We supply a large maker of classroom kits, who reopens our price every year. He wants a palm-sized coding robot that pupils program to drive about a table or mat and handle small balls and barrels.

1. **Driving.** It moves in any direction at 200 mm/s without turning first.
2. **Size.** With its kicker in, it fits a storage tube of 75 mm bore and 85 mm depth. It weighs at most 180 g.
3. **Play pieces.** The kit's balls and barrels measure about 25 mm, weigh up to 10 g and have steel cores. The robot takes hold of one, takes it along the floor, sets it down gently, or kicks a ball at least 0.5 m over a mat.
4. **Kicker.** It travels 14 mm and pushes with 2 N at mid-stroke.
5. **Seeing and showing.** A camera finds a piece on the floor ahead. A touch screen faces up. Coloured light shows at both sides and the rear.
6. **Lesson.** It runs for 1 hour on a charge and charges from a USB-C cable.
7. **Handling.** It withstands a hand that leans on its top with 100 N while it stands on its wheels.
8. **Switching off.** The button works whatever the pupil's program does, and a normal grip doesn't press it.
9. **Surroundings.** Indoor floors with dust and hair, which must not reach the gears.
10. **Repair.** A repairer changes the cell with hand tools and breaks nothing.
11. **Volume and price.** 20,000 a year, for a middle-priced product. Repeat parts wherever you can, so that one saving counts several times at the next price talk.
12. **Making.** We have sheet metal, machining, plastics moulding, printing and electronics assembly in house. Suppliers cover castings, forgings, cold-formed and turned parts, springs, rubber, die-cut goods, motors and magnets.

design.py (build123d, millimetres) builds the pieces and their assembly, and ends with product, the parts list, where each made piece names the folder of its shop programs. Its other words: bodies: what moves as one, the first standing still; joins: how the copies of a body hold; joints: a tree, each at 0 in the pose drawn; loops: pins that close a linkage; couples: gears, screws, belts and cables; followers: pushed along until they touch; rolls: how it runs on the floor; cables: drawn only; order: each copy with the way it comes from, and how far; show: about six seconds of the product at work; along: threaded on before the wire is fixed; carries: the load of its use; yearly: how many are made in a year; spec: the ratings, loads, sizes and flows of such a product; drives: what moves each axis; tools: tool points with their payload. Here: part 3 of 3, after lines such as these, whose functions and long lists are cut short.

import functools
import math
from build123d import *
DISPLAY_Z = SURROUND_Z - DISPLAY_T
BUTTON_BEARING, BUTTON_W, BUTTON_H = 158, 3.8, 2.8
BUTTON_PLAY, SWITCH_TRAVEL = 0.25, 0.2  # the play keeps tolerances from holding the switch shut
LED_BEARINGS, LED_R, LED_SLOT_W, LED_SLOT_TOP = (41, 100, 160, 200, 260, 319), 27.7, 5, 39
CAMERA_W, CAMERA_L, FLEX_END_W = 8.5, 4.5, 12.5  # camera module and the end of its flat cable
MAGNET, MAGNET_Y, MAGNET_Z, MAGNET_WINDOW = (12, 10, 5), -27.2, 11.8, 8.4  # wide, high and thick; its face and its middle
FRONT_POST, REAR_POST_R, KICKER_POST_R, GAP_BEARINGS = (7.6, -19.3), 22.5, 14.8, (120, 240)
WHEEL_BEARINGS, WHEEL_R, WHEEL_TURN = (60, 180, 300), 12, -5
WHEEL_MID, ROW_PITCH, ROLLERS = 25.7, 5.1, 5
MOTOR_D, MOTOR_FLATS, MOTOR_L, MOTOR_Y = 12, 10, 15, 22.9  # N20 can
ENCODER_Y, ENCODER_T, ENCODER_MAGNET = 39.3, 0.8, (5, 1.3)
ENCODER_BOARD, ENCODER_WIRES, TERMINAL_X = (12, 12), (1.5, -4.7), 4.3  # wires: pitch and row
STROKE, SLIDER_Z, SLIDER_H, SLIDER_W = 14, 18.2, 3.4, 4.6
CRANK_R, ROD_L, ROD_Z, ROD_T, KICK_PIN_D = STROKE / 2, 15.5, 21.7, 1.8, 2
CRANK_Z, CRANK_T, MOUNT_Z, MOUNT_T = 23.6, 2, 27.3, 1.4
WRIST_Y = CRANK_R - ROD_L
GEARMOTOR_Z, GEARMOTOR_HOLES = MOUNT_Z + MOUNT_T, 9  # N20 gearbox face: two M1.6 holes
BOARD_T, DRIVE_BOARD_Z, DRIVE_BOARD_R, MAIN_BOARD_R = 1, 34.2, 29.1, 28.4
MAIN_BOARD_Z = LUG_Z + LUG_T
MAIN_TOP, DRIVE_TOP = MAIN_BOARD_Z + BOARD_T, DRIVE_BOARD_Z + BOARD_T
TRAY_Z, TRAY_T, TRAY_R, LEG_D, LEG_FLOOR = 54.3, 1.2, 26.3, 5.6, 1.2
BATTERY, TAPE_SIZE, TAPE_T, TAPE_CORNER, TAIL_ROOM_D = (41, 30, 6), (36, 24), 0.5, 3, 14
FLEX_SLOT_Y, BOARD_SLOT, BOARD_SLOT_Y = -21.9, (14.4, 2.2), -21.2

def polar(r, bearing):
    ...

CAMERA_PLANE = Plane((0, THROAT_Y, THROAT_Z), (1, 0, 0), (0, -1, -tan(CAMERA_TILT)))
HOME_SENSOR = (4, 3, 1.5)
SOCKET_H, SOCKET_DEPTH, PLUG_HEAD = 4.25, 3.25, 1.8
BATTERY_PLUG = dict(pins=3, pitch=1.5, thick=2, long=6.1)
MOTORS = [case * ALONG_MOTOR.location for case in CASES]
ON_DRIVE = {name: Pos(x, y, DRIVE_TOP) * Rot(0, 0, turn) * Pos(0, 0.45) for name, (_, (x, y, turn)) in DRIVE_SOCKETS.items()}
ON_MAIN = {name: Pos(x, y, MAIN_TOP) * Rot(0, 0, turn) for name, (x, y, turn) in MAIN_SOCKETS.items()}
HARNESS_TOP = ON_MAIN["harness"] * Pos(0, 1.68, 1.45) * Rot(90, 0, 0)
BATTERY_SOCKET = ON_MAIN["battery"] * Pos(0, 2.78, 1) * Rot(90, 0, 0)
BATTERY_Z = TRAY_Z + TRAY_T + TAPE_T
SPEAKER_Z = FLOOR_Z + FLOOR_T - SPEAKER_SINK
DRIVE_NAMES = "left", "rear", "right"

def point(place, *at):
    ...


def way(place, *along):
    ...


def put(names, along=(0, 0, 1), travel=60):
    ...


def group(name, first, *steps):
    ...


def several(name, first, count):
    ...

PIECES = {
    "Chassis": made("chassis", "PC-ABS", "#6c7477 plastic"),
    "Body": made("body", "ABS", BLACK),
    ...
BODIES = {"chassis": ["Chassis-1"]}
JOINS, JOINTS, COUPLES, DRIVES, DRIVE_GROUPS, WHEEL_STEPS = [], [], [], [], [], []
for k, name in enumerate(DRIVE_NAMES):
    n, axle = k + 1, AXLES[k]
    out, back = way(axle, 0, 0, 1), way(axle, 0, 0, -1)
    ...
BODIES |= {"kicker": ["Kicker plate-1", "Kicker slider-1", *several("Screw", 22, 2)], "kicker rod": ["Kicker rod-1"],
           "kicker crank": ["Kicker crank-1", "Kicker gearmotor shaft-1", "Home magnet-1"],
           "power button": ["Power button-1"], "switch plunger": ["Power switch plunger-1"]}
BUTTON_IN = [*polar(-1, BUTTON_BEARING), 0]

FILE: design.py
JOINTS += [
    {"name": "kicker crank", "type": "hinge", "on": "chassis", "moves": "kicker crank", "at": [0, 0, CRANK_Z], "axis": [0, 0, 1]},
    {"name": "kicker rod", "type": "hinge", "on": "kicker crank", "moves": "kicker rod", "at": [0, CRANK_R, ROD_Z + ROD_T / 2], "axis": [0, 0, 1]},
    {"name": "kicker", "type": "slide", "on": "chassis", "moves": "kicker", "at": [0, WRIST_Y, SLIDER_Z], "axis": [0, -1, 0], "range": [0, STROKE]},
    {"name": "power button", "type": "slide", "on": "chassis", "moves": "power button", "at": [*polar(29.5, BUTTON_BEARING), MAIN_TOP + 1.5], "axis": BUTTON_IN,
     "range": [0, BUTTON_PLAY + SWITCH_TRAVEL]},
    {"name": "switch plunger", "type": "slide", "on": "chassis", "moves": "switch plunger", "at": point(ON_MAIN["switch"], 0, -1, 0.7), "axis": BUTTON_IN, "range": [0, SWITCH_TRAVEL]}]
# Behind bridge and resettable fuse the motor starts with 0.83 A, 15 mN m: 1.97 N, less friction, on a plate that is held at mid-stroke.
# A free 10 g ball leaves at 0.7 m/s, with the crank at 900 rpm, and rolls about 0.75 m.
DRIVES.append({"joint": "kicker crank", "by": ["Kicker gearmotor-1", "Kicker gearmotor shaft-1"], "rated": 0.004, "peak": 0.015, "speed": 7200, "brake": False})
ON_MAIN_BOARD = ["Upper harness socket-1", "Battery socket-1", "Camera socket-1", "Display socket-1", "USB socket-1"]
ON_DRIVE_BOARD = ["Kicker socket-1", "Speaker socket-1", "Lower harness socket-1", *several("LED", 1, len(LED_BEARINGS))]
JOINS += [["Top rim-1", "Body-1", "snap"], ["Left shell-1", "Body-1", "snap"], ["Right shell-1", "Body-1", "snap"],
          ["Screen surround-1", "Top rim-1", "glue"], ["Screen pad-1", "Top rim-1", "glue"], ["Display-1", "Screen surround-1", "glue"],
          ["Camera window-1", "Body-1", "glue"], ["Camera hood-1", "Camera window-1", "glue"], ["Camera-1", "Inner frame-1", "glue"],
          ["Battery tape-1", "Inner frame-1", "glue"], ["Battery-1", "Battery tape-1", "glue"], ["Speaker-1", "Chassis-1", "glue"],
          ["Home sensor-1", "Kicker mount-1", "glue"], ["Home magnet-1", "Kicker crank-1", "glue"],
          ["Kicker crank-1", "Kicker gearmotor shaft-1", "press"],  # the flat drives it, and it is shut in between rod and mount
          *[[part, "Main board-1", "solder"] for part in (*ON_MAIN_BOARD, "Power switch-1")], *[[part, "Drive board-1", "solder"] for part in ON_DRIVE_BOARD],
          # the plugs are held by their contacts and a detent, the cell's by a latch
          *[[f"{name} plug-1", f"{name} socket-1", "press"] for name in ("Kicker", "Speaker", "Battery")],
          ["Harness plug-1", "Lower harness socket-1", "press"], ["Harness plug-2", "Upper harness socket-1", "press"]]

FRONT, DOWN = (0, -1, 0), (0, 0, -1)
ORDER = [
    {"put": ["Chassis-1"]},
    *DRIVE_GROUPS,
    put(["Speaker-1", "Holding magnet-1"]),
    put("Kicker guide-1"),
    group("kicker", "Kicker plate-1", put("Kicker slider-1", (0, 1, 0), 10), put(several("Screw", 22, 2), (0, 1, 0), 40)),
    put("@kicker", FRONT, 45),
    put("Kicker rod-1"),  # along the slider, which is pushed home; the motor has run the crank to its home sensor
    group("kicker crank", "Kicker crank-1", put("Home magnet-1", travel=5)),
    group("kicker drive", "Kicker mount-1", put("Home sensor-1", travel=5), put(["Kicker gearmotor-1", "Kicker gearmotor shaft-1"], travel=10),
          put(several("Gearmotor screw", 1, 2), DOWN, 10), put("@kicker crank", DOWN, 10)),
    put("@kicker drive"),
    put(several("Screw", 13, 2)),
    group("drive board", "Drive board-1", put(several("Motor socket", 1, 3) + ON_DRIVE_BOARD, travel=5)),
    put("@drive board"),
    put(several("Motor plug", 1, 3) + ["Kicker plug-1", "Speaker plug-1", "Harness plug-1"], travel=25),
    group("frame", "Inner frame-1", put("Camera-1", CAMERA_PLANE.z_dir, 15), put("Battery tape-1", travel=10)),
    put("@frame"),
    put(several("Screw", 15, 4)),
    put("Battery-1"),
    put("Body-1"),
    group("window", "Camera window-1", put("Camera hood-1", (0, 1, 0), 8)),
    put("@window", FRONT, 15),
    put("Left shell-1", (1, 0, 0), 40),
    put("Right shell-1", (-1, 0, 0), 40),
    group("main board", "Main board-1", put(ON_MAIN_BOARD, travel=5), put(["Power switch-1", "Power switch plunger-1"], travel=5)),
    put("@main board", travel=25),  # the three leads stand 10 mm and more out of the body, and are threaded in full view
    put(several("Screw", 19, 3), travel=15),
    *[{"put": [plug], "path": [[SOCKET_DEPTH + 0.2, 0, 0], [0, 0, 15]]} for plug in ("Harness plug-2", "Battery plug-1")],
    put("Power button-1", travel=10),
    group("screen", "Top rim-1", put("Screen pad-1", travel=10), put("Display-1", travel=10), put("Screen surround-1", travel=10)),
    put("@screen", travel=15),
    *WHEEL_STEPS,
]


def lead(d, finish, *stations):
    """A wire through (place, point, direction) stations; none crosses a joint."""
    return {"d": d, "finish": f"{finish} plastic", "through": [["chassis", point(place, *at), way(place, *along)] for place, at, along in stations]}


def pin_x(k, pins, pitch=1.0):
    return (k - (pins - 1) / 2) * pitch


# Rails
#   VBUS   USB Type-C socket, 5 V 0.5 A: the charger, 0.27 A, and through a diode the 4V5 rail, so that the cable alone runs the logic
#   VBAT   cell, 3.7 V, through its own protection circuit and a 3 A fuse: on/off latch and power MOSFET
#   VSYS   VBAT behind the MOSFET: step-up converter, and by three pairs of the harness the motor bridges and the amplifier
#          0.63 A in a lesson (logic 0.26, wheels and kicker 0.27, LEDs and sound 0.1), so the 0.72 Ah above the 3.2 V cut-off last 1.1 hours;
#          2.7 A for a moment with all motors stalled, when a nearly flat cell still gives 2.9 V
#   4V5    step-up converter on the main board, 0.7 A from 2.7 V up: both 3V3 rails, and by one wire of the harness the six LEDs
#   3V3    main board: step-down converter, 2 A, for radio module, inertial sensor and display
#          drive board: regulator, 0.6 A, for motor controller, encoders and home sensor
#   2V8 and 1V5  regulators on the main board, 0.3 A each: camera
# Loads and sensors
#   wheel motors, 0.42 A each at stall: the 1.8 A bridges U2 (left), U3 (rear) and U4 (right), by two wires of each motor lead
#   encoders: inputs of the motor controller U1, by the other four wires
#   kicker motor, 0.83 A at stall and 0.9 A on a full cell, and home sensor: bridge U5 and U1, by the five-wire kicker lead
#   home: U1 reads the sensor on an analogue input, and finds the crank's magnet, either way up, as a peak on the holding magnet's standing field
#   stall: each motor has a resettable fuse, which trips at 0.37 A (wheels) or 0.5 A (kicker)
#   speaker: amplifier U6, by its two-wire lead; camera and display: radio module, by their flat cables
#   charge: the radio module reads VBUS and the charger's status pin, and shows them on the screen
#   stop: each press of the button toggles the latch, with no program in the way; off, the MOSFET takes VSYS from all four bridges and,
#         unless USB is plugged in, from both processors. A reset leaves the latch as it is; the radio module may clear it when the cell,
#         read with the motors at rest, is down to 3.2 V
WIRE_D, WORLD, PLUG_TOP = 0.6, Location(), SOCKET_H + PLUG_HEAD
CABLES = []
for motor, name in zip(MOTORS, DRIVE_NAMES):
    pitch, row = ENCODER_WIRES
    side, top = -1 if name == "right" else 1, ENCODER_Y + ENCODER_T
    for k, colour in enumerate(("red", "blue", "yellow", "green", "black", "white")):
        x, rank = pin_x(k, 6, pitch), 2.5 + side * pin_x(k, 6)
        CABLES.append(lead(WIRE_D, colour, (motor, (x, row, top), (0, 0, 1)), (motor, (x, row - 1.8, top + 1.8), (0, -1, 0)), (motor, (x, row - 3.6, top), (0, 0, -1)),
                           (motor, (side * 7.6, row - 3.3 + 0.1 * rank, top - 6.6 + 0.7 * rank), (side, 0.35, -0.25)),
                           (ON_DRIVE[name], (pin_x(k, 6), 0, PLUG_TOP), (0, 0, -1))))
for k, colour in enumerate(("red", "red", "red", "orange", "yellow", "green", "blue", "black", "black", "black")):
    y = pin_x(k, 10, 0.75)
    CABLES.append(lead(WIRE_D, colour, (ON_DRIVE["harness"], (pin_x(k, 10), 0, PLUG_TOP), (0, 0, 1)),
                       (WORLD, (15 + 0.3 * y, 7.5 - 0.5 * y, 47.5 - 0.6 * y), (0.35, -1, 0)), (WORLD, (25.6, y, 53), (0.25, 0, 1)),
                       (WORLD, (25.4, 2.8 + y, MAIN_BOARD_Z - 0.6), (0, 0.15, 1)), (WORLD, (22.4, 4.4 + 1.1 * y, MAIN_TOP + 1.45), (-1, 0.5, 0)),
                       (HARNESS_TOP, (pin_x(k, 10), 0, PLUG_TOP), (0, 0, -1))))
for k, colour in enumerate(("black", "white", "red")):
    y = pin_x(k, 3, 1.5)
    CABLES.append(lead(0.8, colour, (WORLD, (BATTERY[0] / 2, y - 9.5, BATTERY_Z + 2.5), (1, 0.2, 0)), (WORLD, (24.4, y - 6.4, MAIN_BOARD_Z - 0.8), (0, 0.5, 1)),
                       (WORLD, (21.4, y - 4.2, MAIN_TOP + 1), (-1, 0.25, 0)), (BATTERY_SOCKET, (y, 0, BATTERY_PLUG["long"] + PLUG_HEAD), (0, 0, -1))))
GAP = Rot(0, 0, GAP_BEARINGS[1])
for k, colour in enumerate(("red", "black")):
    x, tail = (-TERMINAL_X, TERMINAL_X)[k], GEARMOTOR_Z + 9 + MOTOR_L + 1.1
    CABLES.append(lead(WIRE_D, colour, (WORLD, (x, 0.45, tail), (0, 1, 0)), (WORLD, (-6.5 + 1.5 * k, 3.6 + 1.8 * k, tail - 1.1), (-1, 0.4, -0.6)),
                       (ON_DRIVE["kicker"], (pin_x(4 - k, 5), 0, PLUG_TOP), (0, 0, -1))))
for k, (colour, pin) in enumerate((("orange", 0), ("black", 2), ("yellow", 1))):  # the home sensor's supply, ground and output
    x = -pin_x(pin, 3, 0.7)
    CABLES.append(lead(0.5, colour, (WORLD, (-HOME_SENSOR[0] / 2, CRANK_R - pin_x(k, 3, 0.9), GEARMOTOR_Z + 0.5), (-1, 0.2, 0)),
                       (GAP, (x, -8.7, DRIVE_BOARD_Z - 0.5), (0, 0, 1)), (GAP, (x, -8.7, DRIVE_TOP + PLUG_TOP), (0, 0, 1)),
                       (ON_DRIVE["kicker"], (pin_x(pin, 5), 0, PLUG_TOP), (0, 0, -1))))
GAP = Rot(0, 0, GAP_BEARINGS[0])
for k, colour in enumerate(("red", "black")):
    x = pin_x(k, 2, 0.8)
    CABLES.append(lead(WIRE_D, colour, (GAP, (x, -5.5, SPEAKER_Z + 2.2), (0, 0, 1)), (GAP, (4.6 + x, -13.2, 16), (0, 0, 1)), (GAP, (4.6 + x, -13.2, GEARMOTOR_Z), (0, 0, 1)),
                       (GAP, (x, -8.7, DRIVE_BOARD_Z), (0, 0, 1)), (GAP, (x, -8.7, DRIVE_TOP + PLUG_TOP), (0, 0, 1)),
                       (ON_DRIVE["speaker"], (pin_x(k, 2), 0, PLUG_TOP), (0, 0, -1))))

CABLES += [lead(0.3, "#b5651d", (CAMERA_PLANE.location, (0, CAMERA_W / 2, 0.4 - CAMERA_L), (0, 1, 0)), (WORLD, (0, FLEX_SLOT_Y - 0.45, TRAY_Z + 0.6), (0, 0, 1)),
                # the camera's cable has a fold of slack in front of the cell
                *[(WORLD, (0, y, BATTERY_Z + z), (0, *along)) for y, z, along in (
                    (-20.6, 1.6, (1, 0)), (-17.4, 1.6, (1, 0)), (-15.8, 3.2, (0, 1)), (-17.4, 4.8, (-1, 0)), (-19.6, 4.8, (-1, 0)))],
                (WORLD, (0, BOARD_SLOT_Y, MAIN_BOARD_Z), (0, 0, 1)), *[(ON_MAIN["camera"], (0, y, 0.85), (0, 1, 0)) for y in (-7.4, -4.4, -0.5)]),
           # the display's cable lies folded over its socket, long enough to be plugged with the rim lifted off
           lead(0.2, "#b5651d", (WORLD, (0, 20.2, DISPLAY_Z + 0.2), (0, 0, -1)), (WORLD, (0, 19, DISPLAY_Z - 1), (0, -1, 0)),
                *[(ON_MAIN["display"], (0, y, z), (0, *along)) for y, z, along in (
                    (6, 4.1, (1, 0)), (6.9, 3.2, (0, -1)), (6, 2.35, (-1, 0)), (-4.8, 2.35, (-1, 0)), (-5.55, 1.6, (0, -1)), (-4.8, 0.85, (1, 0)), (-0.5, 0.85, (1, 0)))])]


def sidestep(x):
    """The robot crabs along x: the rear wheel rolls, and each front wheel turns back half as far while its rollers take up the rest."""
    turn = math.degrees(x / WHEEL_R)
    return {"roll": x, **{f"{name} wheel": round(-turn * math.cos(math.radians(b)), 1) for name, b in zip(DRIVE_NAMES, WHEEL_BEARINGS) if name != "rear"}}


SHOW = [{"move": sidestep(45), "seconds": 1.8}, {"move": {"kicker crank": 180}, "seconds": 0.4}, {"move": {"kicker crank": 360}, "seconds": 0.6},
        {"move": sidestep(-20), "seconds": 1.1}, {"move": {"kicker crank": 540}, "seconds": 0.9}, {"move": {"kicker crank": 720}, "seconds": 0.6},
        {"move": sidestep(0), "seconds": 0.6}]

product = {
    "name": "Omni-wheel coding robot",
    "yearly": 20000,
    "pieces": PIECES,
    "bodies": BODIES,
    "joins": JOINS,
    "joints": JOINTS,
    "couples": COUPLES,
    "loops": [{"between": ["kicker rod", "kicker"], "at": [0, WRIST_Y, ROD_Z + ROD_T / 2], "axis": [0, 0, 1]}],
    "followers": [{"joint": "switch plunger", "between": ["Power switch plunger-1", "Power button-1"], "toward": -1}],
    "drives": DRIVES,
    "tools": [{"on": "Kicker plate-1", "at": [0, -29.4, MAGNET_Z], "payload_kg": 0.01}],
    "cables": CABLES,
    "order": ORDER,
    "rolls": {"along": [1, 0, 0], "wheels": [["rear wheel", *several("Roller tyre", 2 * ROLLERS + 1, 2 * ROLLERS)]]},
    "show": SHOW,
    "carries": [{"on": ["Top rim-1"], "newtons": 20}],  # a child's hand that pushes it along
    "spec": {"size": [65, 65, 73], "grams": 156, "volts": 3.7, "watts": 2.3, "run_hours": 1,
             "loads": [{"on": "Top rim-1", "newtons": 100, "way": [0, 0, -1]}],  # a hand's full force, leaning on it as it stands
             "work": [{"drive": "kicker crank", "by": "motor", "out": "kicker", "travel": STROKE, "newtons": 2, "rated": 15}]},
}
